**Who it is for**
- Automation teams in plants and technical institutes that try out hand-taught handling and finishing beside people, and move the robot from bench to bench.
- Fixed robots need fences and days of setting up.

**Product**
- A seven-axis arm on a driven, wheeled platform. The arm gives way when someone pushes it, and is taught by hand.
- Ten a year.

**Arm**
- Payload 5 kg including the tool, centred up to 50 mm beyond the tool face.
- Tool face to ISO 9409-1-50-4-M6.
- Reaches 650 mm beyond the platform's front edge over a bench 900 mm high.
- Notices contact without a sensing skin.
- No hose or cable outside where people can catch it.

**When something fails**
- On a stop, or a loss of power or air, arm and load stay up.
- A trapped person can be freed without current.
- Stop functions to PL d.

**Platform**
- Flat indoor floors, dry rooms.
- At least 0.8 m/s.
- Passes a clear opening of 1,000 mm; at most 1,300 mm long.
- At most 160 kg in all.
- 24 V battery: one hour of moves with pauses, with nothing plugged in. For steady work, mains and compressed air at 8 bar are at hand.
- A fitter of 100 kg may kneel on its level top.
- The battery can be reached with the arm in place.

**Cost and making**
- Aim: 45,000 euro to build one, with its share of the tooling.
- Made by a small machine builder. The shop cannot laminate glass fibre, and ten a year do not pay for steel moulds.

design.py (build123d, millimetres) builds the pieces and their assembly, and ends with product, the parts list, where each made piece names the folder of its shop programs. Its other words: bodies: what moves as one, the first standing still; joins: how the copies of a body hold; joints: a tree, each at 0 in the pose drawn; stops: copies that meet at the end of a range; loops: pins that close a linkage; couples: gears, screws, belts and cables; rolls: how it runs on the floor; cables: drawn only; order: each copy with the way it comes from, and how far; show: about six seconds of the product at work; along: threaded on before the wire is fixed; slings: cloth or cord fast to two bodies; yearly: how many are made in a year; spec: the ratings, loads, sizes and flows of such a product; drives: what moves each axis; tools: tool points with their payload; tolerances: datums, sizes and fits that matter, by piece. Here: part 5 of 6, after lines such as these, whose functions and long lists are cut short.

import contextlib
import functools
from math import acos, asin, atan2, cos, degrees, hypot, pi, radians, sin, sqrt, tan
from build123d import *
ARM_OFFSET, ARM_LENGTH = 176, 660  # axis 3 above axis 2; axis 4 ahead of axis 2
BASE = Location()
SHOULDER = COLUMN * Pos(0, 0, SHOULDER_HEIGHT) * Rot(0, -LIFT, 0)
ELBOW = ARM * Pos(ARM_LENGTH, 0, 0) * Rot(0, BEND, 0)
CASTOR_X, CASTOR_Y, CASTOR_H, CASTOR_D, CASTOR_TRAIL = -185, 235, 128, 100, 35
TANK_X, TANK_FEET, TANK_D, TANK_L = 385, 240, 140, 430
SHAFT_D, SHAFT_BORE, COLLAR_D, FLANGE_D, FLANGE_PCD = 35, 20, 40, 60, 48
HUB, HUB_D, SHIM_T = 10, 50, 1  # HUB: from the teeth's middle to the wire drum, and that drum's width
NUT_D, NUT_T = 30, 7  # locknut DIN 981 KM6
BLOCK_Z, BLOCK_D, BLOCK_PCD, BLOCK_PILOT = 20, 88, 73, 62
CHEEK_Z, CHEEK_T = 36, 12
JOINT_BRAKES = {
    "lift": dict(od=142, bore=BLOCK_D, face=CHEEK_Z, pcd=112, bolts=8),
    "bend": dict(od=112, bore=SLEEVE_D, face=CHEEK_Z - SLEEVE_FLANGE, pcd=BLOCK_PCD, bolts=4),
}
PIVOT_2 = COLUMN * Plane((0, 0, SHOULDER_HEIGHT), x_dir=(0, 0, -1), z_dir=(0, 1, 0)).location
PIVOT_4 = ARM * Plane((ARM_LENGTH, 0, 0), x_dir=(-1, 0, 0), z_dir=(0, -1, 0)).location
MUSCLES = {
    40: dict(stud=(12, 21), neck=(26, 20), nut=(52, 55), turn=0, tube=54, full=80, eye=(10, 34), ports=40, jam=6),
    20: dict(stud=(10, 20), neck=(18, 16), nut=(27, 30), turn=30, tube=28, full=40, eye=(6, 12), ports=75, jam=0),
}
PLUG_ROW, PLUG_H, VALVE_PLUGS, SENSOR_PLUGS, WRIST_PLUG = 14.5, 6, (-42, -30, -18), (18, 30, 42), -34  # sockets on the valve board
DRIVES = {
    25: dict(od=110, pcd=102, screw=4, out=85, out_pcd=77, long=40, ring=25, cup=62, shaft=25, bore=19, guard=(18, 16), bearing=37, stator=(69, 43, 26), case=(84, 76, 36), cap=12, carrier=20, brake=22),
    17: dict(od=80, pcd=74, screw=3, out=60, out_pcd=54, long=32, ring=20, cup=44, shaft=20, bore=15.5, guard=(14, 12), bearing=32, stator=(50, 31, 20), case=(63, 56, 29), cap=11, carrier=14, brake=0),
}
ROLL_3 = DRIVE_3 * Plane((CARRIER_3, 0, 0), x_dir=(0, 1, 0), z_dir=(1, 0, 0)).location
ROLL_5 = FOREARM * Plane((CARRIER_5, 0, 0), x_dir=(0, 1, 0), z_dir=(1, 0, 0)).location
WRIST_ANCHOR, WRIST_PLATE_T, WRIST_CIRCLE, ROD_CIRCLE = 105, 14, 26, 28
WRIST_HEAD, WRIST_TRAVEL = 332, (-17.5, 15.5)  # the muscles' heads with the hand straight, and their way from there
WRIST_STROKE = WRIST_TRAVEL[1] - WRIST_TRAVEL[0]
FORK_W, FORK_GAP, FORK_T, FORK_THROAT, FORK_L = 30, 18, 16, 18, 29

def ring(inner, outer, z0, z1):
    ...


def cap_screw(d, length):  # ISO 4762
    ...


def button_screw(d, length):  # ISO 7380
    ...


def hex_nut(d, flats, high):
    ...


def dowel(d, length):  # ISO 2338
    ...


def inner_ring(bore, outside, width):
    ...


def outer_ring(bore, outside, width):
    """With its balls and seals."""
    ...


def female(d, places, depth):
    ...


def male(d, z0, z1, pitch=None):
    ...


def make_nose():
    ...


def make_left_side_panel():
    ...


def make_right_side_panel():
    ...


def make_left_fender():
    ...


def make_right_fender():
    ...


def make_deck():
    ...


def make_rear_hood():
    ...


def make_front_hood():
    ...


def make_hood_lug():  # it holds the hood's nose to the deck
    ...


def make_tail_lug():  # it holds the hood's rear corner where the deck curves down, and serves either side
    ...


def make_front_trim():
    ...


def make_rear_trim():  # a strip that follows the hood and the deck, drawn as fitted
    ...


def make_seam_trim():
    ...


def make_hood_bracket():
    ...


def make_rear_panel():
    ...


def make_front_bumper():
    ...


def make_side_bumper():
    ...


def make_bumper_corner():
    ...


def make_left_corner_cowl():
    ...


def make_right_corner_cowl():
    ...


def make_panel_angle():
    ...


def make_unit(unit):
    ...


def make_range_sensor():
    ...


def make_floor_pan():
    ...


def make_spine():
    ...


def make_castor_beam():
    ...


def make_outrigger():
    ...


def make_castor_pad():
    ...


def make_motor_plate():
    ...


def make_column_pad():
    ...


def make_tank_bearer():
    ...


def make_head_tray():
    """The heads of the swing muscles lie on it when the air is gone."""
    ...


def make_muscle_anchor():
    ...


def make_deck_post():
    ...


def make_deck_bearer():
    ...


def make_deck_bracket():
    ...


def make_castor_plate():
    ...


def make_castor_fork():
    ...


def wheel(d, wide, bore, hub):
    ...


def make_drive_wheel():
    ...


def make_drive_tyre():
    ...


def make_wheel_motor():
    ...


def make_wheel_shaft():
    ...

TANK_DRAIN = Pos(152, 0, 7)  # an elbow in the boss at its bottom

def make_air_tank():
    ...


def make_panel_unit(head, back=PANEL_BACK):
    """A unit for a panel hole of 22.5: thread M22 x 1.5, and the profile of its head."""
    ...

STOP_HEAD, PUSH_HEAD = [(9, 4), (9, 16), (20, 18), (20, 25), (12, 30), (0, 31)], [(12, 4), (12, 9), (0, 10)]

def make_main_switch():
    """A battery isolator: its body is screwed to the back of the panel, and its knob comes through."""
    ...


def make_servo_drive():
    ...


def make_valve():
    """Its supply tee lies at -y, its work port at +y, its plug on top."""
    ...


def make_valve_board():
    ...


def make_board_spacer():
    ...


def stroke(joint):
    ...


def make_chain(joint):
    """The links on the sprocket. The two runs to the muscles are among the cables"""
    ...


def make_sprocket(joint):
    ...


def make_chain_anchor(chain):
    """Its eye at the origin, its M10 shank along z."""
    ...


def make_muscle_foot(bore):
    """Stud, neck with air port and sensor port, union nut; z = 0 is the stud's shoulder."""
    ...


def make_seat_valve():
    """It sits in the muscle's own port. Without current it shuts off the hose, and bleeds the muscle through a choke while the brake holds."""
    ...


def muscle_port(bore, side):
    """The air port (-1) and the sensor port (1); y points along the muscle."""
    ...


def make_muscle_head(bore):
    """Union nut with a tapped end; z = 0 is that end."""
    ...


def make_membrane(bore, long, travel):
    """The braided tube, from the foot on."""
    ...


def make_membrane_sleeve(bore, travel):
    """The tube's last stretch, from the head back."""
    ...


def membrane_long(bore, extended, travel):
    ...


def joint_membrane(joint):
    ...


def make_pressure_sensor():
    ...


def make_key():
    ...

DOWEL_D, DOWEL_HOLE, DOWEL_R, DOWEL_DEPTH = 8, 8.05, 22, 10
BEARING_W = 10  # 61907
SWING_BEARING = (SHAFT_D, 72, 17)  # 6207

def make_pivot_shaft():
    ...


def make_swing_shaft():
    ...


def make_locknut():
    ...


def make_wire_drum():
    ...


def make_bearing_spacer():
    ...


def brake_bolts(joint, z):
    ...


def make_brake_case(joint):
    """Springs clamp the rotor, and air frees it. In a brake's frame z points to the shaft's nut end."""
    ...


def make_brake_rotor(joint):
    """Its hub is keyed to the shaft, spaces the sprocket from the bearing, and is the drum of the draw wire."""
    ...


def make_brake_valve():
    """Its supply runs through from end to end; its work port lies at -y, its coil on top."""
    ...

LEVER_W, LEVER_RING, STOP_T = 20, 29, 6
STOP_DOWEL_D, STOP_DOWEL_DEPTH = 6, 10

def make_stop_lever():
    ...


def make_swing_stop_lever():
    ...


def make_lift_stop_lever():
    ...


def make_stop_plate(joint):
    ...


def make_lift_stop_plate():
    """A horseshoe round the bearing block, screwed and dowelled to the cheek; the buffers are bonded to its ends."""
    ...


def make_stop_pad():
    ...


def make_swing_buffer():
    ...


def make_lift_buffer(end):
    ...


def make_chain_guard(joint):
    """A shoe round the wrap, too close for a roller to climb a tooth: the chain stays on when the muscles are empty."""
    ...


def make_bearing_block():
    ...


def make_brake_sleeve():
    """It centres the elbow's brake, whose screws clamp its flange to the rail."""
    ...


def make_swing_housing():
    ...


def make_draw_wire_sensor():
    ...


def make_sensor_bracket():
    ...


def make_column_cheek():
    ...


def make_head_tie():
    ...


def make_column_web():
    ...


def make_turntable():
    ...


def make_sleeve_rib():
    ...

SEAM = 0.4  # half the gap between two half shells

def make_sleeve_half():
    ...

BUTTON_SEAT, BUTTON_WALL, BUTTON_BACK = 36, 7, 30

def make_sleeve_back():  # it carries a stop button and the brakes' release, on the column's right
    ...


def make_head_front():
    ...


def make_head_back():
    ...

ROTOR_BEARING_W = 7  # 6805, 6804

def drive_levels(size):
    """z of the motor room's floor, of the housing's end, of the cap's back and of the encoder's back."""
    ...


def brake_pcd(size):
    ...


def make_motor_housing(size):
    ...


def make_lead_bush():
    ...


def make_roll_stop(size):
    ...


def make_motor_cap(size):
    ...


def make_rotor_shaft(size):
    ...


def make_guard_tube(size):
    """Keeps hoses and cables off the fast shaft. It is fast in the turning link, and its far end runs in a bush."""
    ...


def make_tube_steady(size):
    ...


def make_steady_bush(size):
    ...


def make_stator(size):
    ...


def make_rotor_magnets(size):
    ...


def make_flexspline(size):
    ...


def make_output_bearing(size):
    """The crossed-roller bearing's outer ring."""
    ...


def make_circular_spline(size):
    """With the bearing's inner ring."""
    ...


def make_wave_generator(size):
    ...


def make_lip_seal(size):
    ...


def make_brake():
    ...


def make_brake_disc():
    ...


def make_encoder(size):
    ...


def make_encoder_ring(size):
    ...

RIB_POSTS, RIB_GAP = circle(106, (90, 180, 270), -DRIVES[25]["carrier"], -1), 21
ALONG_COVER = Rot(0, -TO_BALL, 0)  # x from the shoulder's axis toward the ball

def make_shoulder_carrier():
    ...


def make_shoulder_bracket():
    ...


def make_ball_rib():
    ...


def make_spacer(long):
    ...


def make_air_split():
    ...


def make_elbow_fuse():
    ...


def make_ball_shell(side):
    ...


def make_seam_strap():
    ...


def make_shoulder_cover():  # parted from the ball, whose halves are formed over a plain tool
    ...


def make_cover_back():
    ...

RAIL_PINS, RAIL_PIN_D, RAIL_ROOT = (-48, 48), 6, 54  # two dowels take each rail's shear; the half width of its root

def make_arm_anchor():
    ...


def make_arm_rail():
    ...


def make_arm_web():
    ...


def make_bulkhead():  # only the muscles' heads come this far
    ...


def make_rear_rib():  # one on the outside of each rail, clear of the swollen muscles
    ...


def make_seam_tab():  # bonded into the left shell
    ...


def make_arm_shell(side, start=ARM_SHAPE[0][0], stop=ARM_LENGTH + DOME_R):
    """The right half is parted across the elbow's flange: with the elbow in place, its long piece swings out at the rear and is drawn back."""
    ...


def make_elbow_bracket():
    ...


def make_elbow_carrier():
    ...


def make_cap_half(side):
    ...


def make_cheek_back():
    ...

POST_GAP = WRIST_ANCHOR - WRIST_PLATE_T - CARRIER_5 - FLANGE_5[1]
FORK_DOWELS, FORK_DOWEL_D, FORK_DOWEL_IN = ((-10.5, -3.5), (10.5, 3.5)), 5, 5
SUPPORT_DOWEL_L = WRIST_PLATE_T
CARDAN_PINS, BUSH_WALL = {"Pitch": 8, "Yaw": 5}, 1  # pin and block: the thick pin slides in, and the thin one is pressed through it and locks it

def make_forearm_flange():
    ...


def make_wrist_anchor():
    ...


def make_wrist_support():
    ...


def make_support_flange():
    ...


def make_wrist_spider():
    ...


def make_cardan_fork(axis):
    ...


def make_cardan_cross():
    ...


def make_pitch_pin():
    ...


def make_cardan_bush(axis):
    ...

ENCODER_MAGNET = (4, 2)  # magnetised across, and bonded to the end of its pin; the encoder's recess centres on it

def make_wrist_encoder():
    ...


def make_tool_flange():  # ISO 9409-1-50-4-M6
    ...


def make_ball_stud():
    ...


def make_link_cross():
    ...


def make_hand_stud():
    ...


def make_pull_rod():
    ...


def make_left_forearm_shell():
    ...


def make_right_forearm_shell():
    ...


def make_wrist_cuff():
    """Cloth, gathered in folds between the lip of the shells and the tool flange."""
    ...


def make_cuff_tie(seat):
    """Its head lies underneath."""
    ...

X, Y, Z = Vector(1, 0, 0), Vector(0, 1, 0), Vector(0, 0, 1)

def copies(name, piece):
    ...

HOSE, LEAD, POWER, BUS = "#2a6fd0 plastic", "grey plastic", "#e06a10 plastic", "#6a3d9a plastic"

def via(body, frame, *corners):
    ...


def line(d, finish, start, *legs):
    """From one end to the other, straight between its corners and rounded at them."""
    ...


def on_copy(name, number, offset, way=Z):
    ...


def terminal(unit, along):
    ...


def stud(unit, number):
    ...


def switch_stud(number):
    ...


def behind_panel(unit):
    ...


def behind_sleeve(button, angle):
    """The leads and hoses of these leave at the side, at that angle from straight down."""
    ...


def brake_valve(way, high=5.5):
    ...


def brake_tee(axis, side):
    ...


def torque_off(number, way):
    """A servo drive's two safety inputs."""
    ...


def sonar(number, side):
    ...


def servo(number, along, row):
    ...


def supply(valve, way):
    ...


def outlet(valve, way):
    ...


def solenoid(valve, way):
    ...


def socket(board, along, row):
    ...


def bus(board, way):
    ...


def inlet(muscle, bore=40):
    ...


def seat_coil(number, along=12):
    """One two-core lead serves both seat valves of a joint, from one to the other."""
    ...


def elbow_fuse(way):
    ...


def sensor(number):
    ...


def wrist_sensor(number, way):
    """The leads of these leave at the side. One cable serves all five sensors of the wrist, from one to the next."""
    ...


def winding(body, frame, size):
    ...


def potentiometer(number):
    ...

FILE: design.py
# Supply rails
#   Battery rail: LiFePO4 pack, 24 V, through the main fuse (80 A) and the main switch (100 A) to the fuse block, and back from its negative bar;
#     single cores of 16 mm2, with a stud for each lug. It carries 52 A with everything at its rating, and 84 A for the seconds in which all four
#     drives are at their peak.
#   Charging: from the socket through its own fuse (10 A, 2 x 1 mm2) straight to the battery, so the robot charges while it is switched off.
#   Drive rail: from the fuse block's stud through the contactor (100 A) to the drive fuse block, in 16 mm2. The precharge relay bridges the contactor
#     through 10 ohm for half a second before it closes. Each wheel servo drive (12 A, 20 A peak) has its own fuse (20 A, 2 x 2.5 mm2). The arm's
#     two cores (30 A, 4 mm2) feed the servo drive of axis 3 (9 A, 20 A peak), and from there the elbow fuse and the elbow cable (10 A, 2 x 1 mm2,
#     the CAN pair and two cores for safe torque off) feed that of axis 5 (4 A, 9 A peak).
#   Logic rail: 24 V 6 A from the converter (10 A), for the computer, the safety relay, the radio stop and the range monitor with its sensors.
#   Valve rail: the logic rail behind the safety relay (4 A), for the valve boards, valves (0.17 A each), seat valves (0.08 A each) and brake valve.
#     It runs with the CAN pair in the bus cables. Each valve board makes 5 V, 0.1 A, for its sensors.
#   Compressor: 24 V 9 A (15 A), through its relay, which the computer switches from the valve rail: it stands after a stop, and when it has run
#     for ten minutes without filling the tank. It keeps the tank at 8 bar; the service unit gives 6 bar to the valves. It does for moves with
#     pauses between them; steady work takes shop air from the coupling. Both come in through check valves and the water separator.
# Drivers and inputs
#   Wheel motors with their encoders and brakes: servo drives 1 and 2, one hybrid cable each.
#   Axis 3, its brake and encoder: servo drive 3 on the ball rib. Axis 5 and its encoder: servo drive 4 on the elbow carrier.
#   Valves, pressure sensors and draw-wire sensors: valve board 1 (swing), 2 (lift), 3 (bend). Their set points start at 5 V, the valves' middle.
#   Seat valves: the third valve socket of the same boards. They are open as long as the valve rail is live.
#   Brakes of axes 2 and 4: air from the brake valve, which hangs on the lift's seat valve lead. That socket's set point opens it, once the muscles
#     carry the arm. The release button on the column gives the brakes air from ahead of the shut-off valve, through a choke, with no current and while it is held.
#   Wrist valves, wrist pressure sensors and both cardan encoders: valve board 4, through the wrist sensor cable.
#   Range sensors, five ahead, one to each side and three behind: the range monitor. It watches them while the platform may drive, and its two
#     outputs go to the safety relay's second pair of inputs.
#   Stop: the buttons on the column and on the rear panel, and the radio stop that whoever works with the arm carries, lie in series in both channels
#     of the safety relay. It takes both safe torque off inputs from all four servo drives, drops the contactor, the valve rail and the shut-off valve,
#     and closes again only on the reset button. All five brakes then close, and the seat valves bleed the six large muscles in about five seconds.
#     The wrist has only its spool valves, and sinks slowly. The computer trips the relay too when a muscle's pressure falls away, or an axis
#     leaves its path.
# Cable ties, edge protectors, the bus's terminating plugs and the blanking plugs of unused ports are not drawn
# Air, to the column
line(8, HOSE, supply(1, -1),
     via("platform", BASE, (509, 107, 293), (336, 134, 200), (51, 3, 60), (-5, -2, 43), (-5, -2, 176)),
     via("column", PIVOT_2, (516, -2, 5), (514, 1, 46), (518, -7, 67), (490, -33, 80)),
     supply(3, 1))
# The arm's two cores
line(4.4, POWER, terminal("drive fuses", 26),
     via("platform", BASE, (528, -126, 112), (586, -83, 106), (1, 2, 82)),
     via("column", PIVOT_2, (655, 4, -6), (531, 4, -6), (496, -2, -76), (457, -12, -80), (338, -16, -51), (208, 4, -77), (181, -3, -88), (134, 0, -44), (85, -6, -44), (-7, -3, -47)),
     via("shoulder", SHOULDER * ALONG_COVER, (4, 34, -6), (7, 77, 1), (-5, 110, 2), (160, 119, -9), (191, 68, 6)),
     via("shoulder", ROLL_3, (39, -91, -88)),
     servo(3, 13, 1))
line(4.4, POWER, terminal("drive fuses", 19),
     via("platform", BASE, (583, -79, 102), (0, -6, 71), (2, 0, 175)),
     via("column", PIVOT_2, (575, 3, 0), (531, 3, -1), (496, 3, -45), (441, -25, -73), (134, -7, -65), (116, -8, -52), (110, -6, -39), (-3, -7, -43), (4, -6, 40)),
     via("shoulder", SHOULDER * ALONG_COVER, (-3, 119, 8), (171, 77, 1)),
     via("shoulder", ROLL_3, (23, -112, -11), (27, -122, -78)),
     servo(3, 7, 1))
# Bus, to the shoulder
line(4, BUS, bus(2, -1),
     via("column", PIVOT_2, (111, 4, 34), (87, 7, -37), (18, 1, -44), (4, -6, -44), (7, -2, 41)),
     via("shoulder", SHOULDER * ALONG_COVER, (1, 84, 4), (171, 88, -4)),
     via("shoulder", ROLL_3, (52, -67, 4), (25, -79, -77)),
     servo(3, 1.5, 1))
# Air, to the shoulder
line(6, HOSE, supply(4, -1), via("column", PIVOT_2, (299, 10, -56)), brake_valve(X))
line(6, HOSE, brake_valve(-X),
     via("column", PIVOT_2, (135, 7, -51), (113, 6, -46), (-4, 7, -44)),
     via("shoulder", SHOULDER * ALONG_COVER, (-4, 55, -4), (-5, 85, -3), (133, 77, -2), (165, 87, -3)),
     via("shoulder", ROLL_3, (51, -63, 24), (42, -87, 2), (66, -78, -19), (69, -7, -50), (27, 24, -83), (-45, 60, -82)),
     on_copy("Air split", 1, (-21, 0, 6), -X))
# Bus, to the column
line(5, BUS, bus(1, -1),
     via("platform", BASE, (500, 100, 150), (320, 102, 139), (250, 40, 120), (143, 23, 56), (1, 8, 59)),
     via("column", PIVOT_2, (490, -4, 1), (492, 9, 56), (459, 31, 77), (363, 21, 55), (300, 14, 57)),
     bus(2, 1))
# Air, to the right rail
line(6, HOSE, on_copy("Air split", 1, (21, 5.5, 6), X),
     via("shoulder", ROLL_3, (39, 63, -90), (-2, 3, -143)),
     via("upper arm", PIVOT_4, (829, -2, 4), (780, -2, 4), (710, -10, 46), (532, -4, 69), (499, -16, 69)),
     supply(6, 1))
# Air, to the left rail
line(6, HOSE, on_copy("Air split", 1, (21, -5.5, 6), X),
     via("shoulder", ROLL_3, (46, 63, -92), (32, 32, -126), (3, 3, -114)),
     via("upper arm", PIVOT_4, (752, -4, -1), (692, 7, -36), (662, 8, -57), (569, 10, -64), (454, 10, -65)),
     supply(9, 1))
# Elbow cable
line(6, POWER, servo(3, -11, 1), via("shoulder", ROLL_3, (-40, -82, -94)), elbow_fuse(1))
line(6, POWER, elbow_fuse(-1),
     via("shoulder", ROLL_3, (-32, -42, -110), (-2, -4, -130)),
     via("upper arm", PIVOT_4, (777, 4, 0), (723, -8, -21), (658, -6, -61), (548, -13, -63), (302, -39, -54), (2, -6, -54)),
     via("elbow", ELBOW, (-3, -86, -2), (-3, -92, 55), (-2, -91, 118)),
     via("elbow", ROLL_5, (-72, 5, -25), (-12, 40, -50)),
     servo(4, 10, 1))
# Bus, to the right rail
line(4, BUS, servo(3, 12, -1), via("shoulder", ROLL_3, (10, -43, -108), (-5, -1, -133)), via("upper arm", PIVOT_4, (779, 2, 5), (664, -1, 52)), bus(3, 1))
# Bus, to the left rail
line(4, BUS, servo(3, 4, -1), via("shoulder", ROLL_3, (-7, -61, -107), (2, -5, -113)), via("upper arm", PIVOT_4, (780, 2, -5), (704, 1, -57)), bus(4, 1))
# Wrist muscle 1
line(4, HOSE, outlet(7, -1),
     via("upper arm", PIVOT_4, (170, -13, -55), (134, -3, -64), (87, 12, -67), (6, -3, -44)),
     via("elbow", ELBOW, (-1, -88, -7), (8, -99, 110)),
     via("elbow", ROLL_5, (-42, 5, -42), (-22, 3, -82), (1, 1, -83)),
     via("forearm", ROLL_5, (1, 3, 49), (15, 29, 63)),
     inlet("wrist muscle 1", 20))
# Wrist muscle 2
line(4, HOSE, outlet(8, -1),
     via("upper arm", PIVOT_4, (200, -16, -67), (-8, 1, -54)),
     via("elbow", ELBOW, (-2, -84, 3), (-4, -81, 74), (-3, -76, 94)),
     via("elbow", ROLL_5, (-19, 0, -78), (-3, 1, -70)),
     via("forearm", ROLL_5, (-3, 1, 43), (-33, -4, 65)),
     inlet("wrist muscle 2", 20))
# Wrist muscle 3
line(4, HOSE, outlet(9, -1),
     via("upper arm", PIVOT_4, (315, -54, -44), (249, -34, -63), (185, -23, -60), (171, -7, -59), (117, 4, -60), (103, 0, -47), (2, 7, -44)),
     via("elbow", ELBOW, (1, -84, -4), (2, -77, 111)),
     via("elbow", ROLL_5, (-53, -24, -40), (-27, -10, -73), (-2, -3, -84)),
     via("forearm", ROLL_5, (0, -2, 52), (7, -29, 56)),
     inlet("wrist muscle 3", 20))
# Wrist sensors
line(3.5, LEAD, socket(4, WRIST_PLUG, -1),
     via("upper arm", PIVOT_4, (423, 8, -72), (179, 23, -65), (164, 16, -53), (135, 5, -57), (95, -6, -42), (-4, 4, -43)),
     via("elbow", ELBOW, (4, -86, 4), (4, -90, 100)),
     via("elbow", ROLL_5, (-48, -2, -25), (-22, -21, -78), (2, -3, -76)),
     via("forearm", ROLL_5, (4, 0, 57), (-16, 23, 57)),
     wrist_sensor(1, -Z))
# Safe torque off, to the shoulder
line(3.5, LEAD, terminal("relay", -35),
     via("platform", BASE, (647, -310, 180), (568, -164, 116), (547, -79, 80), (75, -1, 83), (7, -2, 103)),
     via("column", PIVOT_2, (525, 7, -2), (489, -5, -43), (470, -21, -65), (402, -34, -73), (274, -18, -65), (134, -11, -56), (116, -2, -48), (-2, -1, -39)),
     via("shoulder", SHOULDER * ALONG_COVER, (-2, 7, 3), (0, 59, 1), (-7, 112, 1), (76, 117, -14), (168, 96, 1), (182, 65, 6)),
     via("shoulder", ROLL_3, (60, -92, -31)),
     torque_off(3, 1))
# Stop button on the column
line(4, LEAD, terminal("receiver", 0),
     via("platform", BASE, (565, -198, 156), (520, -67, 90), (132, -15, 59), (-6, 4, 77)),
     via("column", PIVOT_2, (518, -7, -3), (507, -2, -41), (488, 12, -56), (467, 19, -63), (293, 9, -65), (217, 15, -68), (195, 33, -57)),
     behind_sleeve("stop", -60))
# Air for the brakes
line(4, HOSE, on_copy("Service unit", 1, (0, -21, 91), -Y),
     via("platform", BASE, (25, 96, 76), (5, -6, 80)),
     via("column", PIVOT_2, (517, 2, 5), (461, 2, -76), (262, 16, -66)),
     behind_sleeve("release", 0))
line(4, HOSE, brake_valve(-Y), via("column", PIVOT_2, (244, 20, -52), (247, -1, -76)), behind_sleeve("release", 90))
line(4, HOSE, behind_sleeve("release", -120), via("column", PIVOT_2, (198, 39, -60), (170, 14, -73), (126, -8, -49), (124, -5, -17), (88, -21, -24)), brake_tee("lift", 1))
line(3, HOSE, brake_tee("lift", -1),
     via("column", PIVOT_2, (92, 17, -26), (100, 2, -42), (7, 2, -48)),
     via("shoulder", SHOULDER * ALONG_COVER, (0, 94, 8), (41, 108, 1), (170, 83, 1)),
     via("shoulder", ROLL_3, (54, -75, 16), (46, -57, -66), (15, -17, -123), (1, -1, -111)),
     via("upper arm", PIVOT_4, (775, -2, -6), (668, -1, -51), (591, -6, -53), (541, -26, -50), (223, -37, -42), (152, -17, -53), (119, -7, -51), (97, -5, -37), (75, -17, -29)),
     brake_tee("bend", 1))
line(3, LEAD, seat_coil(4, 20), via("column", PIVOT_2, (509, -86, -15), (442, -43, -61)), brake_valve(X, 16))
# Battery, by way of the main fuse
line(7.5, POWER, stud("battery", 1), via("platform", BASE, (110, -175, 262), (45, -190, 215)), stud("main fuse", 1))
line(7.5, POWER, stud("main fuse", 0), via("platform", BASE, (46, -230, 201), (100, -267, 252), (302, -264, 249), (624, -250, 251)), switch_stud(0))
line(7.5, POWER, switch_stud(1), via("platform", BASE, (610, -212, 180)), stud("fuses", 0))
line(7.5, POWER, stud("battery", 0), via("platform", BASE, (505, -176, 235)), stud("fuses", 2))
# Charging
line(6, POWER, behind_panel("charge"), via("platform", BASE, (630, -190, 170), (560, -212, 275), (300, -220, 277), (20, -214, 270)), terminal("charge fuse", -9))
line(6, POWER, terminal("charge fuse", 9), via("platform", BASE, (20, -198, 200), (100, -195, 255)), terminal("battery", 25))
# Drive rail
line(7.5, POWER, stud("fuses", 1), via("platform", BASE, (590, -195, 170), (595, -250, 175)), stud("contactor", 1))
line(7.5, POWER, stud("contactor", 0), via("platform", BASE, (575, -251, 137)), stud("drive fuses", 0))
line(7.5, POWER, stud("fuses", 3), via("platform", BASE, (574, -118, 115)), stud("drive fuses", 1))
line(4, POWER, terminal("precharge", 10), via("platform", BASE, (555, -284, 150)), terminal("contactor", 10))
# Logic rail
line(6, POWER, terminal("fuses", 8), terminal("converter", -20))
line(5, POWER, terminal("converter", 25), via("platform", BASE, (710, -59, 110), (731, 111, 119)), terminal("computer", -50))
line(4, LEAD, terminal("converter", -28), via("platform", BASE, (680, -259, 168)), terminal("relay", 20))
# Stop circuit
line(4, LEAD, behind_panel("stop"), via("platform", BASE, (640, -217, 218), (625, -330, 185)), terminal("receiver", 12))
line(5, LEAD, terminal("receiver", 26), via("platform", BASE, (656, -304, 169)), terminal("relay", 7))
line(4, LEAD, behind_panel("reset"), via("platform", BASE, (669, -217, 191)), terminal("relay", 14))
line(4, LEAD, terminal("computer", -58), via("platform", BASE, (735, 120, 145), (730, -120, 150), (680, -215, 190)), terminal("relay", 25))
line(4, LEAD, terminal("relay", -10), via("platform", BASE, (623, -302, 163)), terminal("contactor", -12))
line(3, LEAD, terminal("relay", -15), via("platform", BASE, (620, -320, 185), (545, -310, 150)), terminal("precharge", -10))
line(3.5, LEAD, terminal("relay", -25), via("platform", BASE, (657, -308, 172)), torque_off(1, 1))
line(3.5, LEAD, terminal("relay", -30), via("platform", BASE, (645, -280, 207), (719, 4, 184), (699, 86, 181)), torque_off(2, 1))
line(4, LEAD, terminal("monitor", -15), via("platform", BASE, (722, -120, 150), (690, -230, 170)), terminal("relay", 32))
# Valve rail
line(4, LEAD, terminal("relay", -1), via("platform", BASE, (671, -275, 200), (602, -209, 145)), terminal("fuses", -32))
# Shut-off valve
line(4, LEAD, terminal("relay", -20),
     via("platform", BASE, (643, -290, 255), (540, -115, 262), (329, -102, 190), (267, -46, 178), (255, 54, 185), (130, 120, 215)),
     on_copy("Service unit", 1, (-40, 0, 150)))
# Compressor
line(7, POWER, terminal("fuses", 20), via("platform", BASE, (544, -129, 160), (335, -106, 165), (280, -53, 170), (230, 90, 160), (120, 120, 150)), terminal("compressor relay", -11))
line(7, POWER, terminal("compressor relay", 11), via("platform", BASE, (130, 160, 190)), on_copy("Compressor", 1, (-50, 0, 98)))
line(3, LEAD, terminal("computer", 35), via("platform", BASE, (218, 163, 172)), terminal("compressor relay", 0))
# Wheel drives
line(8, POWER, terminal("drive fuses", -18), via("platform", BASE, (510, -160, 190)), servo(1, 10, -1))
line(8, POWER, terminal("drive fuses", -3), via("platform", BASE, (494, -137, 151), (314, -118, 175), (292, -49, 150), (294, 49, 157), (320, 124, 198)), servo(2, -10, 1))
# Wheel motors, with their encoders and brakes
line(9, POWER, servo(1, 10, 1), via("platform", BASE, (405, -175, 227)), on_copy("Wheel motor", 1, (0, 40, -110), Y))
line(9, POWER, servo(2, 10, -1), via("platform", BASE, (405, 175, 227)), on_copy("Wheel motor", 2, (0, 40, -110), Y))
# Bus
line(5, BUS, terminal("computer", -35), via("platform", BASE, (690, 150, 130)), bus(1, 1))

line(4, BUS, terminal("computer", -20), via("platform", BASE, (697, 100, 163), (697, -95, 162)), terminal("fuses", 32))
line(4, BUS, terminal("computer", 0), via("platform", BASE, (540, 170, 190)), servo(2, 10, 1))
line(4, BUS, servo(2, -10, -1), via("platform", BASE, (305, 112, 227), (250, 60, 176), (250, -60, 176), (305, -112, 227)), servo(1, -10, 1))
# Range sensors
line(4, BUS, terminal("computer", 20), via("platform", BASE, (684, 158, 127)), terminal("monitor", 18))
line(4, BUS, terminal("monitor", 8), via("platform", BASE, (709, 109, 127), (669, 150, 153), (258, 285, 157), (139, 303, 134)), sonar(1, 1))
line(4, BUS, sonar(1, -1), via("platform", BASE, (-235, 335, 71), (-280, 290, 71)), sonar(2, 1))
for number in range(2, 6):
    line(4, BUS, sonar(number, -1), sonar(number + 1, 1))
line(4, BUS, sonar(6, -1), via("platform", BASE, (-280, -290, 71), (-235, -335, 71)), sonar(7, 1))
line(4, BUS, terminal("monitor", -4), via("platform", BASE, (715, 150, 135), (712, 190, 100)), sonar(8, -1))
line(4, BUS, sonar(8, 1), via("platform", BASE, (704, 119, 101), (705, 59, 87)), sonar(9, -1))
line(4, BUS, sonar(9, 1), sonar(10, -1))
# Air supply
line(8, HOSE, on_copy("Compressor", 1, (50, 0, 150)), via("platform", BASE, (300, 215, 255), (500, 190, 230)), terminal("inlet", 22))
line(8, HOSE, behind_panel("air"), via("platform", BASE, (660, 180, 190), (580, 145, 215)), terminal("inlet", -22))
line(8, HOSE, terminal("inlet", 0), via("platform", BASE, (566, 105, 278), (635, 76, 330)), on_copy("Air tank", 1, (TANK_L / 2 + 12, 0, TANK_D / 2 + 14), X))
# The tank's drain, which falls all the way
line(6, HOSE, on_copy("Air tank", 1, tuple((TANK_DRAIN * Pos(10, 0)).position), X), via("platform", BASE, (580, 70, 284), (600, 130, 255), (660, 260, 170)), behind_panel("drain"))
# Air, on to the valves
line(8, HOSE, on_copy("Air tank", 1, (-TANK_L / 2 - 12, 0, TANK_D / 2 + 14), -X),
     via("platform", BASE, (125, 90, 330), (110, 120, 262), (44, 287, 220)),
     on_copy("Service unit", 1, (65, 0, 91), X))
line(8, HOSE, on_copy("Service unit", 1, (-65, 0, 91), -X),
     via("platform", BASE, (110, 99, 143), (210, 83, 148), (249, -98, 143), (369, -136, 173), (500, -129, 179), (512, -109, 192)),
     supply(2, -1))
line(8, HOSE, supply(2, 1), via("platform", BASE, (706, -94, 197), (707, 94, 227)), supply(1, 1))
# Swing muscles
line(6, HOSE, outlet(1, 1), via("platform", BASE, (610, 112, 208), (612, 112, 290), (600, 50, 285), (603, 13, 262)), inlet("swing muscle A"))
line(6, HOSE, outlet(2, 1), via("platform", BASE, (596, -100, 254), (596, -95, 276), (596, -67, 279), (605, -59, 260)), inlet("swing muscle B"))
line(3, LEAD, socket(1, VALVE_PLUGS[2], 1), via("platform", BASE, (625, 118, 150), (630, 104, 282), (650, 40, 282)), seat_coil(1))
line(3, LEAD, seat_coil(1, 20), via("platform", BASE, (650, 10, 282), (650, -30, 280)), seat_coil(2))
line(2.5, LEAD, socket(1, VALVE_PLUGS[0], 1), via("platform", BASE, (540, 118, 180)), solenoid(1, -1))
line(2.5, LEAD, socket(1, VALVE_PLUGS[1], 1), via("platform", BASE, (575, 105, 100), (580, -105, 105), (600, -115, 170)), solenoid(2, 1))
line(2.5, LEAD, socket(1, SENSOR_PLUGS[1], -1), via("platform", BASE, (654, 106, 200), (654, 98, 280), (654, 68, 280)), sensor(1))
line(2.5, LEAD, socket(1, SENSOR_PLUGS[2], -1), via("platform", BASE, (662, 106, 200), (662, 100, 288), (664, 0, 288), (665, -10, 262)), sensor(2))
line(2.5, LEAD, socket(1, SENSOR_PLUGS[0], -1), via("platform", BASE, (540, 125, 165), (330, 135, 158), (120, 105, 190), (-95, 91, 220)), potentiometer(1))
# Lift muscles
line(6, HOSE, supply(3, -1), via("column", PIVOT_2, (389, -49, 62), (479, -84, 30), (507, -70, -45), (493, 6, -71)), supply(4, 1))
line(6, HOSE, outlet(3, 1), via("column", PIVOT_2, (468, 42, 56), (488, 62, 36)), inlet("lift muscle A"))
line(6, HOSE, outlet(4, 1), via("column", PIVOT_2, (468, -42, -56), (480, -62, -36)), inlet("lift muscle B"))
line(3, LEAD, socket(2, VALVE_PLUGS[2], 1), via("column", PIVOT_2, (243, 12, 71), (279, 16, 60), (305, 29, 58), (365, 45, 56), (466, 55, 55), (507, 79, 9)), seat_coil(3))
line(3, LEAD, seat_coil(3, 20), via("column", PIVOT_2, (534, 75, -18), (535, 56, -51), (535, -55, -51), (534, -85, -21), (532, -83, -11)), seat_coil(4))
line(2.5, LEAD, socket(2, VALVE_PLUGS[0], 1), via("column", PIVOT_2, (240, 30, 68), (272, 6, 68)), solenoid(3, -1))
line(2.5, LEAD, socket(2, VALVE_PLUGS[1], 1), via("column", PIVOT_2, (248, -1, 73), (286, -2, 59), (300, 3, 36), (305, -3, -36), (324, 0, -71)), solenoid(4, -1))
line(2.5, LEAD, socket(2, SENSOR_PLUGS[0], -1), via("column", PIVOT_2, (274, 16, 70), (308, 35, 65), (365, 40, 60), (460, 50, 62), (480, 78, 27), (519, 72, -20)), sensor(3))
line(2.5, LEAD, socket(2, SENSOR_PLUGS[1], -1), via("column", PIVOT_2, (235, -16, 70), (316, -20, 65), (412, -41, 68)), sensor(4))
line(2.5, LEAD, socket(2, SENSOR_PLUGS[2], -1), via("column", PIVOT_2, (172, 8, 81), (115, 8, 45)), potentiometer(2))
# Roll drive 3
line(4, POWER, servo(3, -12, -1), via("shoulder", ROLL_3, (-51, -30, -79), (-53, 21, -71), (-38, 50, -62), (-26, 49, -54)), winding("shoulder", ROLL_3, 25))
line(3, LEAD, servo(3, -4, -1), via("shoulder", ROLL_3, (-38, -41, -82)), on_copy("Brake", 1, (-30, 0, drive_levels(25)[2] - 14), -X))
line(3, LEAD, servo(3, -4, 1), via("shoulder", ROLL_3, (35, -55, -92)), on_copy("Arm encoder", 1, (brake_pcd(25) / 2 + 3, 0, drive_levels(25)[3] + 4), X))
# Bend muscles
line(6, HOSE, supply(6, -1), supply(5, 1))
line(6, HOSE, outlet(5, 1), via("upper arm", PIVOT_4, (272, 27, 56), (523, 34, 62), (573, 9, 63), (595, 13, 60), (659, 35, 54), (693, 56, 48)), inlet("bend muscle A"))
line(6, HOSE, outlet(6, 1), via("upper arm", PIVOT_4, (514, 7, 69), (583, 4, 64), (615, -12, 72), (660, -63, 29)), inlet("bend muscle B"))
line(3, LEAD, socket(3, VALVE_PLUGS[2], 1), via("upper arm", PIVOT_4, (534, 12, 71), (568, 11, 57), (592, 14, 55), (639, 42, 49), (680, 59, 31), (730, 67, 5)), seat_coil(5))
line(3, LEAD, seat_coil(5, 18), via("upper arm", PIVOT_4, (762, 64, -10), (762, 40, -28), (762, 14, -22), (762, 14, 20), (762, -45, 28), (762, -66, 6)), seat_coil(6))
line(2.5, LEAD, socket(3, VALVE_PLUGS[0], 1), via("upper arm", PIVOT_4, (400, 12, 68), (330, 12, 70), (265, 6, 70)), solenoid(5, 1))
line(2.5, LEAD, socket(3, VALVE_PLUGS[1], 1), via("upper arm", PIVOT_4, (440, 4, 70)), solenoid(6, 1))
line(2.5, LEAD, socket(3, SENSOR_PLUGS[0], -1), via("upper arm", PIVOT_4, (557, -3, 70), (597, -2, 61), (639, 28, 62), (654, 43, 53), (688, 60, 13), (733, 63, -21)), sensor(5))
line(2.5, LEAD, socket(3, SENSOR_PLUGS[1], -1), via("upper arm", PIVOT_4, (562, -7, 69), (596, -12, 59), (681, -46, 49), (732, -58, 32)), sensor(6))
line(2.5, LEAD, socket(3, SENSOR_PLUGS[2], -1),
     via("upper arm", PIVOT_4, (493, -23, 68), (430, -34, 56), (185, -30, 54), (160, -12, 54), (120, 0, 54), (105, 0, 30), (100, 0, 5)),
     potentiometer(3))
# Wrist valves
line(6, HOSE, supply(9, -1), supply(8, 1))
line(6, HOSE, supply(8, -1), supply(7, 1))
line(2.5, LEAD, socket(4, VALVE_PLUGS[0], 1), via("upper arm", PIVOT_4, (400, -15, -69), (319, -14, -70), (266, -7, -71)), solenoid(7, 1))
line(2.5, LEAD, socket(4, VALVE_PLUGS[1], 1), via("upper arm", PIVOT_4, (433, -10, -70), (372, -8, -71)), solenoid(8, 1))
line(2.5, LEAD, socket(4, VALVE_PLUGS[2], 1), via("upper arm", PIVOT_4, (450, -2, -70)), solenoid(9, 1))
# Roll drive 5
line(3.5, POWER, servo(4, -10, -1), via("elbow", ROLL_5, (-15, 59, -50)), winding("elbow", ROLL_5, 17))
line(2.5, LEAD, servo(4, 10, -1), via("elbow", ROLL_5, (32, 40, -52)), on_copy("Forearm encoder", 1, (brake_pcd(17) / 2 + 3, 0, drive_levels(17)[3] + 4), X))
# On from sensor to sensor
line(2, LEAD, wrist_sensor(1, Z), via("forearm", ROLL_5, (-40, 5, 105), (-36, -31, 105)), wrist_sensor(2, Z))
line(2, LEAD, wrist_sensor(2, Z), via("forearm", ROLL_5, (11, -42, 108), (38, -26, 110)), wrist_sensor(3, Z))
line(2, LEAD, wrist_sensor(3, Z), via("forearm", ROLL_5, (28, 13, 130), (27, 13, 320), (27, 13, 348), (29, 6, 360)), on_copy("Wrist encoder", 1, (0, 0, 5)))
line(2, LEAD, wrist_sensor(2, Z), via("forearm", ROLL_5, (-7, -35, 130), (0, -30, 321), (0, -30, 341), (-8, -28, 352), (-12, -28, 361), (-10, -29, 369)), on_copy("Wrist encoder", 2, (0, 0, 5)))


def made(folder, material, finish, **more):
    return {"folder": folder, "material": material, "finish": finish, **more}


def bought(what, grams=None, finish=None, **more):
    return {"bought": what, **({"grams": grams} if grams else {}), **({"finish": finish} if finish else {}), **more}


def bore_thread(d, pitch, high):
    return [{"male": False, "d": d, "pitch": pitch, "from": (0, 0, 0), "to": (0, 0, high)}]


def muscle_threads(bore):
    d, long = MUSCLES[bore]["stud"]
    return male(d, 0, -long) + female(5, [muscle_port(bore, 1)], 5) + (female(10, [muscle_port(bore, -1)], 7) if bore == 40 else [])


def brake_threads(joint):
    return female(5, brake_bolts(joint, JOINT_BRAKES[joint]["face"]), JOINT_BRAKES[joint]["face"] - BLOCK_Z)


def drive(name, by, rated, peak, speed, **more):
    return {"joint": name, "by": by, "rated": rated, "peak": peak, "speed": speed, **more}


if __name__ == "__main__":
    assembly = Compound(children=[
        *copies("Floor pan", make_floor_pan()),  # Floor pan
        *copies("Spine", make_spine()),  # Spine
        *copies("Castor beam", make_castor_beam()),  # Castor beam
        *copies("Castor pad", make_castor_pad()),  # Castor pad
        *copies("Column pad", make_column_pad()),  # Column pad
        *copies("Head tray", make_head_tray()),  # Head tray
        *copies("Muscle anchor", make_muscle_anchor()),  # Muscle anchor
        *copies("Motor plate", make_motor_plate()),  # Motor plate
        *copies("Outrigger", make_outrigger()),  # Outrigger
        *copies("Tank bearer", make_tank_bearer()),  # Tank bearer
        *copies("Deck bracket", make_deck_bracket()),  # Deck bracket
        *copies("Nose", make_nose()),  # Nose
        *copies("Left side panel", make_left_side_panel()),  # Left side panel
        *copies("Right side panel", make_right_side_panel()),  # Right side panel
        *copies("Left fender", make_left_fender()),  # Left fender
        *copies("Right fender", make_right_fender()),  # Right fender
        *copies("Rear hood", make_rear_hood()),  # Rear hood
        *copies("Front hood", make_front_hood()),  # Front hood
        *copies("Left corner cowl", make_left_corner_cowl()),  # Left corner cowl
        *copies("Right corner cowl", make_right_corner_cowl()),  # Right corner cowl
        *copies("Sleeve half", make_sleeve_half()),  # Sleeve half
        *copies("Sleeve back", make_sleeve_back()),  # Sleeve back
        *copies("Head front", make_head_front()),  # Head front
        *copies("Head back", make_head_back()),  # Head back
        *copies("Deck", make_deck()),  # Deck
        *copies("Rear panel", make_rear_panel()),  # Rear panel
        *copies("Front bumper", make_front_bumper()),  # Front bumper
        *copies("Side bumper", make_side_bumper()),  # Side bumper
        *copies("Bumper corner", make_bumper_corner()),  # Bumper corner
        *copies("Hood bracket", make_hood_bracket()),  # Hood bracket
        *copies("Hood lug", make_hood_lug()),  # Hood lug
        *copies("Tail lug", make_tail_lug()),  # Tail lug
        *copies("Sensor bracket", make_sensor_bracket()),  # Sensor bracket
        *copies("Stop lever", make_stop_lever()),  # Stop lever
        *copies("Swing stop lever", make_swing_stop_lever()),  # Swing stop lever
        *copies("Lift stop lever", make_lift_stop_lever()),  # Lift stop lever
        *copies("Swing stop plate", make_stop_plate("swing")),  # Swing stop plate
        *copies("Lift stop plate", make_lift_stop_plate()),  # Lift stop plate
        *copies("Bend stop plate", make_stop_plate("bend")),  # Bend stop plate
        *copies("Swing chain guard", make_chain_guard("swing")),  # Swing chain guard
        *copies("Lift chain guard", make_chain_guard("lift")),  # Lift chain guard
        *copies("Bend chain guard", make_chain_guard("bend")),  # Bend chain guard
        *copies("Panel angle", make_panel_angle()),  # Panel angle
        *copies("Deck post", make_deck_post()),  # Deck post
        *copies("Deck bearer", make_deck_bearer()),  # Deck bearer
        *copies("Swing housing", make_swing_housing()),  # Swing housing
        *copies("Bearing block", make_bearing_block()),  # Bearing block
        *copies("Brake sleeve", make_brake_sleeve()),  # Brake sleeve
        *copies("Wire drum", make_wire_drum()),  # Wire drum
        *copies("Bearing spacer", make_bearing_spacer()),  # Bearing spacer
        *copies("Turntable", make_turntable()),  # Turntable
        *copies("Column cheek", make_column_cheek()),  # Column cheek
        *copies("Head tie", make_head_tie()),  # Head tie
        *copies("Column web", make_column_web()),  # Column web
        *copies("Sleeve rib", make_sleeve_rib()),  # Sleeve rib
        *copies("Shoulder carrier", make_shoulder_carrier()),  # Shoulder carrier
        *copies("Shoulder bracket", make_shoulder_bracket()),  # Shoulder bracket
        *copies("Ball rib", make_ball_rib()),  # Ball rib
        *copies("Arm anchor", make_arm_anchor()),  # Arm anchor
        *copies("Arm rail", make_arm_rail()),  # Arm rail
        *copies("Arm web", make_arm_web()),  # Arm web
        *copies("Elbow bracket", make_elbow_bracket()),  # Elbow bracket
        *copies("Elbow carrier", make_elbow_carrier()),  # Elbow carrier
        *copies("Forearm flange", make_forearm_flange()),  # Forearm flange
        *copies("Wrist anchor", make_wrist_anchor()),  # Wrist anchor
        *copies("Wrist spider", make_wrist_spider()),  # Wrist spider
        *copies("Pitch fork", make_cardan_fork("Pitch")),  # Pitch fork
        *copies("Yaw fork", make_cardan_fork("Yaw")),  # Yaw fork
        *copies("Tool flange", make_tool_flange()),  # Tool flange
        *copies("Swing shaft", make_swing_shaft()),  # Swing shaft
        *copies("Pivot shaft", make_pivot_shaft()),  # Pivot shaft
        *copies("Cardan cross", make_cardan_cross()),  # Cardan cross
        *copies("Pitch pin", make_pitch_pin()),  # Pitch pin
        *copies("Wrist support", make_wrist_support()),  # Wrist support
        *copies("Support flange", make_support_flange()),  # Support flange
        *copies("Front bulkhead", make_bulkhead()),  # Front bulkhead
        *copies("Rear rib", make_rear_rib()),  # Rear rib
        *copies("Rib spacer", make_spacer(RIB_GAP)),  # Rib spacer
        *copies("Anchor spacer", make_spacer(POST_GAP)),  # Anchor spacer
        *copies("Left ball shell", make_ball_shell(1)),  # Left ball shell
        *copies("Left arm shell", make_arm_shell(1)),  # Left arm shell
        *copies("Left elbow cap", make_cap_half(1)),  # Left elbow cap
        *copies("Left forearm shell", make_left_forearm_shell()),  # Left forearm shell
        *copies("Right ball shell", make_ball_shell(-1)),  # Right ball shell
        *copies("Right arm shell", make_arm_shell(-1, stop=ARM_LENGTH - SEAM)),  # Right arm shell
        *copies("Elbow dome", make_arm_shell(-1, start=ARM_LENGTH + SEAM)),  # Elbow dome
        *copies("Right elbow cap", make_cap_half(-1)),  # Right elbow cap
        *copies("Right forearm shell", make_right_forearm_shell()),  # Right forearm shell
        *copies("Shoulder cover", make_shoulder_cover()),  # Shoulder cover
        *copies("Cover back", make_cover_back()),  # Cover back
        *copies("Seam strap", make_seam_strap()),  # Seam strap
        *copies("Seam tab", make_seam_tab()),  # Seam tab
        *copies("Cheek back", make_cheek_back()),  # Cheek back
        *copies("Valve board", make_valve_board()),  # Valve board
        *copies("Front trim", make_front_trim()),  # Front trim
        *copies("Rear trim", make_rear_trim()),  # Rear trim
        *copies("Seam trim", make_seam_trim()),  # Seam trim
        *copies("Wrist cuff", make_wrist_cuff()),  # Wrist cuff
        *copies("Forearm cuff tie", make_cuff_tie("Forearm")),  # Forearm cuff tie
        *copies("Hand cuff tie", make_cuff_tie("Hand")),  # Hand cuff tie
        *copies("Battery", make_unit("battery")),  # Battery
        *copies("Compressor", make_unit("compressor")),  # Compressor
        *copies("Compressor relay", make_unit("compressor relay")),  # Compressor relay
        *copies("Service unit", make_unit("service")),  # Service unit
        *copies("Air inlet", make_unit("inlet")),  # Air inlet
        *copies("Computer", make_unit("computer")),  # Computer
        *copies("Fuse block", make_unit("fuses")),  # Fuse block
        *copies("Drive fuse block", make_unit("drive fuses")),  # Drive fuse block
        *copies("Main fuse", make_unit("main fuse")),  # Main fuse
        *copies("Charge fuse", make_unit("charge fuse")),  # Charge fuse
        *copies("Elbow fuse", make_elbow_fuse()),  # Elbow fuse
        *copies("Contactor", make_unit("contactor")),  # Contactor
        *copies("Precharge relay", make_unit("precharge")),  # Precharge relay
        *copies("Safety relay", make_unit("relay")),  # Safety relay
        *copies("Stop receiver", make_unit("receiver")),  # Stop receiver
        *copies("Converter", make_unit("converter")),  # Converter
        *copies("Range sensor", make_range_sensor()),  # Range sensor
        *copies("Range monitor", make_unit("monitor")),  # Range monitor
        *copies("Air tank", make_air_tank()),  # Air tank
        *copies("Stop button", make_panel_unit(STOP_HEAD)),  # Stop button
        *copies("Column stop button", make_panel_unit(STOP_HEAD, BUTTON_BACK)),  # Column stop button
        *copies("Reset button", make_panel_unit(PUSH_HEAD)),  # Reset button
        *copies("Release button", make_panel_unit(PUSH_HEAD, BUTTON_BACK)),  # Release button
        *copies("Main switch", make_main_switch()),  # Main switch
        *copies("Charge socket", make_panel_unit([(12, 4), (12, 9), (9, 9), (9, -8), (0, -8)])),  # Charge socket
        *copies("Air coupling", make_panel_unit([(11, 4), (11, 28), (6, 28), (6, 6), (0, 6)])),  # Air coupling
        *copies("Drain cock", make_panel_unit([(7, 4), (7, 16), (13, 16), (13, 24), (2, 24), (2, 6), (0, 6)])),  # Drain cock
        *copies("Panel nut", hex_nut(22, 27, 5)),  # Panel nut
        *copies("Castor plate", make_castor_plate()),  # Castor plate
        *copies("Castor fork", make_castor_fork()),  # Castor fork
        *copies("Castor wheel", wheel(CASTOR_D, 32, 12.1, 37)),  # Castor wheel
        *copies("Wheel motor", make_wheel_motor()),  # Wheel motor
        *copies("Wheel shaft", make_wheel_shaft()),  # Wheel shaft
        *copies("Drive wheel", make_drive_wheel()),  # Drive wheel
        *copies("Drive tyre", make_drive_tyre()),  # Drive tyre
        *copies("Hub washer", ring(6.4, 30, 0, 3)),  # Hub washer
        *copies("Servo drive", make_servo_drive()),  # Servo drive
        *copies("Valve", make_valve()),  # Valve
        *copies("Seat valve", make_seat_valve()),  # Seat valve
        *copies("Brake valve", make_brake_valve()),  # Brake valve
        *copies("Board spacer", make_board_spacer()),  # Board spacer
        *copies("Air split", make_air_split()),  # Air split
        *copies("Pressure sensor", make_pressure_sensor()),  # Pressure sensor
        *copies("Draw wire sensor", make_draw_wire_sensor()),  # Draw wire sensor
        *copies("Muscle foot", make_muscle_foot(40)),  # Muscle foot
        *copies("Muscle head", make_muscle_head(40)),  # Muscle head
        *copies("Swing membrane", joint_membrane("swing")),  # Swing membrane
        *copies("Swing membrane end", make_membrane_sleeve(40, stroke("swing"))),  # Swing membrane end
        *copies("Swing chain", make_chain("swing")),  # Swing chain
        *copies("Lift membrane", joint_membrane("lift")),  # Lift membrane
        *copies("Lift membrane end", make_membrane_sleeve(40, stroke("lift"))),  # Lift membrane end
        *copies("Lift chain", make_chain("lift")),  # Lift chain
        *copies("Bend membrane", joint_membrane("bend")),  # Bend membrane
        *copies("Bend membrane end", make_membrane_sleeve(40, stroke("bend"))),  # Bend membrane end
        *copies("Bend chain", make_chain("bend")),  # Bend chain
        *copies("Wrist muscle foot", make_muscle_foot(20)),  # Wrist muscle foot
        *copies("Wrist muscle head", make_muscle_head(20)),  # Wrist muscle head
        *copies("Wrist membrane", make_membrane(20, membrane_long(20, WRIST_HEAD + WRIST_STROKE / 2 - WRIST_ANCHOR, WRIST_STROKE), WRIST_STROKE)),  # Wrist membrane
        *copies("Wrist membrane end", make_membrane_sleeve(20, WRIST_STROKE)),  # Wrist membrane end
        *copies("Swing sprocket", make_sprocket("swing")),  # Swing sprocket
        *copies("Lift sprocket", make_sprocket("lift")),  # Lift sprocket
        *copies("Bend sprocket", make_sprocket("bend")),  # Bend sprocket
        *copies("Chain anchor", make_chain_anchor("08B-1")),  # Chain anchor
        *copies("Lift chain anchor", make_chain_anchor("12B-1")),  # Lift chain anchor
        *copies("Tensioner nut", hex_nut(10, 16, 5)),  # Tensioner nut
        *copies("Jam nut", hex_nut(12, 18, MUSCLES[40]["jam"])),  # Jam nut
        *copies("Foot nut", hex_nut(10, 16, 5)),  # Foot nut
        *copies("Stop pad", make_stop_pad()),  # Stop pad
        *copies("Swing buffer", make_swing_buffer()),  # Swing buffer
        *copies("Upper buffer", make_lift_buffer("Upper")),  # Upper buffer
        *copies("Lower buffer", make_lift_buffer("Lower")),  # Lower buffer
        *copies("Key", make_key()),  # Key
        *copies("Shim", ring(SHAFT_D + 0.1, 45, 0, SHIM_T)),  # Shim
        *copies("Nut shim", ring(NUT_D + 0.1, 42, 0, SHIM_T)),  # Nut shim
        *copies("Locknut", make_locknut()),  # Locknut
        *copies("Swing bearing inner", inner_ring(*SWING_BEARING)),  # Swing bearing inner
        *copies("Swing bearing outer", outer_ring(*SWING_BEARING)),  # Swing bearing outer
        *copies("Pivot bearing inner", inner_ring(SHAFT_D, 55, BEARING_W)),  # Pivot bearing inner
        *copies("Pivot bearing outer", outer_ring(SHAFT_D, 55, BEARING_W)),  # Pivot bearing outer
        *copies("Arm flexspline", make_flexspline(25)),  # Arm flexspline
        *copies("Arm output bearing", make_output_bearing(25)),  # Arm output bearing
        *copies("Arm circular spline", make_circular_spline(25)),  # Arm circular spline
        *copies("Arm wave generator", make_wave_generator(25)),  # Arm wave generator
        *copies("Arm stator", make_stator(25)),  # Arm stator
        *copies("Arm rotor", make_rotor_magnets(25)),  # Arm rotor
        *copies("Arm rotor bearing inner", inner_ring(DRIVES[25]["shaft"], DRIVES[25]["bearing"], ROTOR_BEARING_W)),  # Arm rotor bearing inner
        *copies("Arm rotor bearing outer", outer_ring(DRIVES[25]["shaft"], DRIVES[25]["bearing"], ROTOR_BEARING_W)),  # Arm rotor bearing outer
        *copies("Arm seal", make_lip_seal(25)),  # Arm seal
        *copies("Arm encoder", make_encoder(25)),  # Arm encoder
        *copies("Arm encoder ring", make_encoder_ring(25)),  # Arm encoder ring
        *copies("Arm motor housing", make_motor_housing(25)),  # Arm motor housing
        *copies("Arm motor cap", make_motor_cap(25)),  # Arm motor cap
        *copies("Arm rotor shaft", make_rotor_shaft(25)),  # Arm rotor shaft
        *copies("Arm guard tube", make_guard_tube(25)),  # Arm guard tube
        *copies("Arm tube steady", make_tube_steady(25)),  # Arm tube steady
        *copies("Arm steady bush", make_steady_bush(25)),  # Arm steady bush
        *copies("Forearm flexspline", make_flexspline(17)),  # Forearm flexspline
        *copies("Forearm output bearing", make_output_bearing(17)),  # Forearm output bearing
        *copies("Forearm circular spline", make_circular_spline(17)),  # Forearm circular spline
        *copies("Forearm wave generator", make_wave_generator(17)),  # Forearm wave generator
        *copies("Forearm stator", make_stator(17)),  # Forearm stator
        *copies("Forearm rotor", make_rotor_magnets(17)),  # Forearm rotor
        *copies("Forearm rotor bearing inner", inner_ring(DRIVES[17]["shaft"], DRIVES[17]["bearing"], ROTOR_BEARING_W)),  # Forearm rotor bearing inner
        *copies("Forearm rotor bearing outer", outer_ring(DRIVES[17]["shaft"], DRIVES[17]["bearing"], ROTOR_BEARING_W)),  # Forearm rotor bearing outer
        *copies("Forearm seal", make_lip_seal(17)),  # Forearm seal
        *copies("Forearm encoder", make_encoder(17)),  # Forearm encoder
        *copies("Forearm encoder ring", make_encoder_ring(17)),  # Forearm encoder ring
        *copies("Forearm motor housing", make_motor_housing(17)),  # Forearm motor housing
        *copies("Forearm motor cap", make_motor_cap(17)),  # Forearm motor cap
        *copies("Forearm rotor shaft", make_rotor_shaft(17)),  # Forearm rotor shaft
        *copies("Forearm guard tube", make_guard_tube(17)),  # Forearm guard tube
        *copies("Forearm tube steady", make_tube_steady(17)),  # Forearm tube steady
        *copies("Forearm steady bush", make_steady_bush(17)),  # Forearm steady bush
        *copies("Arm roll stop", make_roll_stop(25)),  # Arm roll stop
        *copies("Arm stop screw", cap_screw(4, 45)),  # Arm stop screw
        *copies("Forearm roll stop", make_roll_stop(17)),  # Forearm roll stop
        *copies("Forearm stop screw", cap_screw(3, 35)),  # Forearm stop screw
        *copies("Arm stop lug", cap_screw(8, 12)),  # Arm stop lug
        *copies("Forearm stop lug", cap_screw(6, 10)),  # Forearm stop lug
        *copies("Lead bush", make_lead_bush()),  # Lead bush
        *copies("Brake", make_brake()),  # Brake
        *copies("Brake disc", make_brake_disc()),  # Brake disc
        *copies("Lift brake", make_brake_case("lift")),  # Lift brake
        *copies("Lift brake rotor", make_brake_rotor("lift")),  # Lift brake rotor
        *copies("Bend brake", make_brake_case("bend")),  # Bend brake
        *copies("Bend brake rotor", make_brake_rotor("bend")),  # Bend brake rotor
        *copies("Wrist encoder", make_wrist_encoder()),  # Wrist encoder
        *copies("Encoder magnet", ring(0, ENCODER_MAGNET[0], 0, ENCODER_MAGNET[1])),  # Encoder magnet
        *copies("Pull rod", make_pull_rod()),  # Pull rod
        *copies("Muscle stud", make_ball_stud()),  # Muscle stud
        *copies("Hand stud", make_hand_stud()),  # Hand stud
        *copies("Link cross", make_link_cross()),  # Link cross
        *copies("Pitch bush", make_cardan_bush("Pitch")),  # Pitch bush
        *copies("Yaw bush", make_cardan_bush("Yaw")),  # Yaw bush
        *copies("Yaw pin", dowel(CARDAN_PINS["Yaw"], FORK_W)),  # Yaw pin
        *copies("Fork dowel", dowel(FORK_DOWEL_D, 2 * FORK_DOWEL_IN)),  # Fork dowel
        *copies("Support dowel", dowel(FORK_DOWEL_D, SUPPORT_DOWEL_L)),  # Support dowel
        *copies("Flange dowel", dowel(DOWEL_D, 2 * DOWEL_DEPTH)),  # Flange dowel
        *copies("Rail dowel", dowel(RAIL_PIN_D, 2 * CHEEK_T)),  # Rail dowel
        *copies("Stop dowel", dowel(STOP_DOWEL_D, STOP_T + STOP_DOWEL_DEPTH)),  # Stop dowel
        *copies("Castor bolt", cap_screw(8, 12)),  # Castor bolt
        *copies("Motor bolt", cap_screw(6, 20)),  # Motor bolt
        *copies("Hub screw", cap_screw(6, 20)),  # Hub screw
        *copies("Housing bolt", cap_screw(8, 25)),  # Housing bolt
        *copies("Tank bolt", cap_screw(8, 12)),  # Tank bolt
        *copies("Unit screw", cap_screw(5, 8)),  # Unit screw
        *copies("Bearer screw", cap_screw(5, 16)),  # Bearer screw
        *copies("Sensor screw", cap_screw(4, 8)),  # Sensor screw
        *copies("Servo screw", cap_screw(3, 8)),  # Servo screw
        *copies("Valve screw", cap_screw(4, 25)),  # Valve screw
        *copies("Spine valve screw", cap_screw(4, 20)),  # Spine valve screw
        *copies("Stop screw", button_screw(5, 16)),  # Stop screw
        *copies("Guard screw", cap_screw(4, 20)),  # Guard screw
        *copies("Flange bolt", cap_screw(6, 25)),  # Flange bolt
        *copies("Cheek bolt", cap_screw(8, 35)),  # Cheek bolt
        *copies("Block screw", cap_screw(5, 20)),  # Block screw
        *copies("Rib screw", button_screw(5, 16)),  # Rib screw
        *copies("Carrier bolt", cap_screw(8, 30)),  # Carrier bolt
        *copies("Shoulder flange bolt", cap_screw(6, 30)),  # Shoulder flange bolt
        *copies("Arm tie screw", cap_screw(4, 60)),  # Arm tie screw
        *copies("Forearm tie screw", cap_screw(3, 50)),  # Forearm tie screw
        *copies("Arm reducer screw", cap_screw(4, 35)),  # Arm reducer screw
        *copies("Forearm reducer screw", cap_screw(3, 30)),  # Forearm reducer screw
        *copies("Brake screw", cap_screw(3, 45)),  # Brake screw
        *copies("Encoder screw", cap_screw(3, 20)),  # Encoder screw
        *copies("Arm output screw", cap_screw(4, 25)),  # Arm output screw
        *copies("Forearm output screw", cap_screw(3, 16)),  # Forearm output screw
        *copies("Rail screw", cap_screw(6, 16)),  # Rail screw
        *copies("Bulkhead screw", cap_screw(5, 16)),  # Bulkhead screw
        *copies("Rear rib screw", cap_screw(5, 16)),  # Rear rib screw
        *copies("Ball rib screw", cap_screw(5, 40)),  # Ball rib screw
        *copies("Elbow bolt", cap_screw(6, 16)),  # Elbow bolt
        *copies("Cover screw", cap_screw(4, 20)),  # Cover screw
        *copies("Spacer screw", cap_screw(5, 50)),  # Spacer screw
        *copies("Support screw", cap_screw(8, 20)),  # Support screw
        *copies("Fork screw", cap_screw(6, 20)),  # Fork screw
        *copies("Hand screw", cap_screw(6, 12)),  # Hand screw
        *copies("Draw wire screw", cap_screw(4, 12)),  # Draw wire screw
        *copies("Split screw", cap_screw(3, 16)),  # Split screw
        *copies("Pan screw", button_screw(5, 8)),  # Pan screw
        *copies("Column web screw", button_screw(5, 8)),  # Column web screw
        *copies("Arm web screw", button_screw(4, 8)),  # Arm web screw
        *copies("Post screw", button_screw(5, 16)),  # Post screw
        *copies("Deck screw", button_screw(5, 12)),  # Deck screw
        *copies("Hood screw", button_screw(4, 8)),  # Hood screw
        *copies("Shell screw", button_screw(3, 8)),  # Shell screw
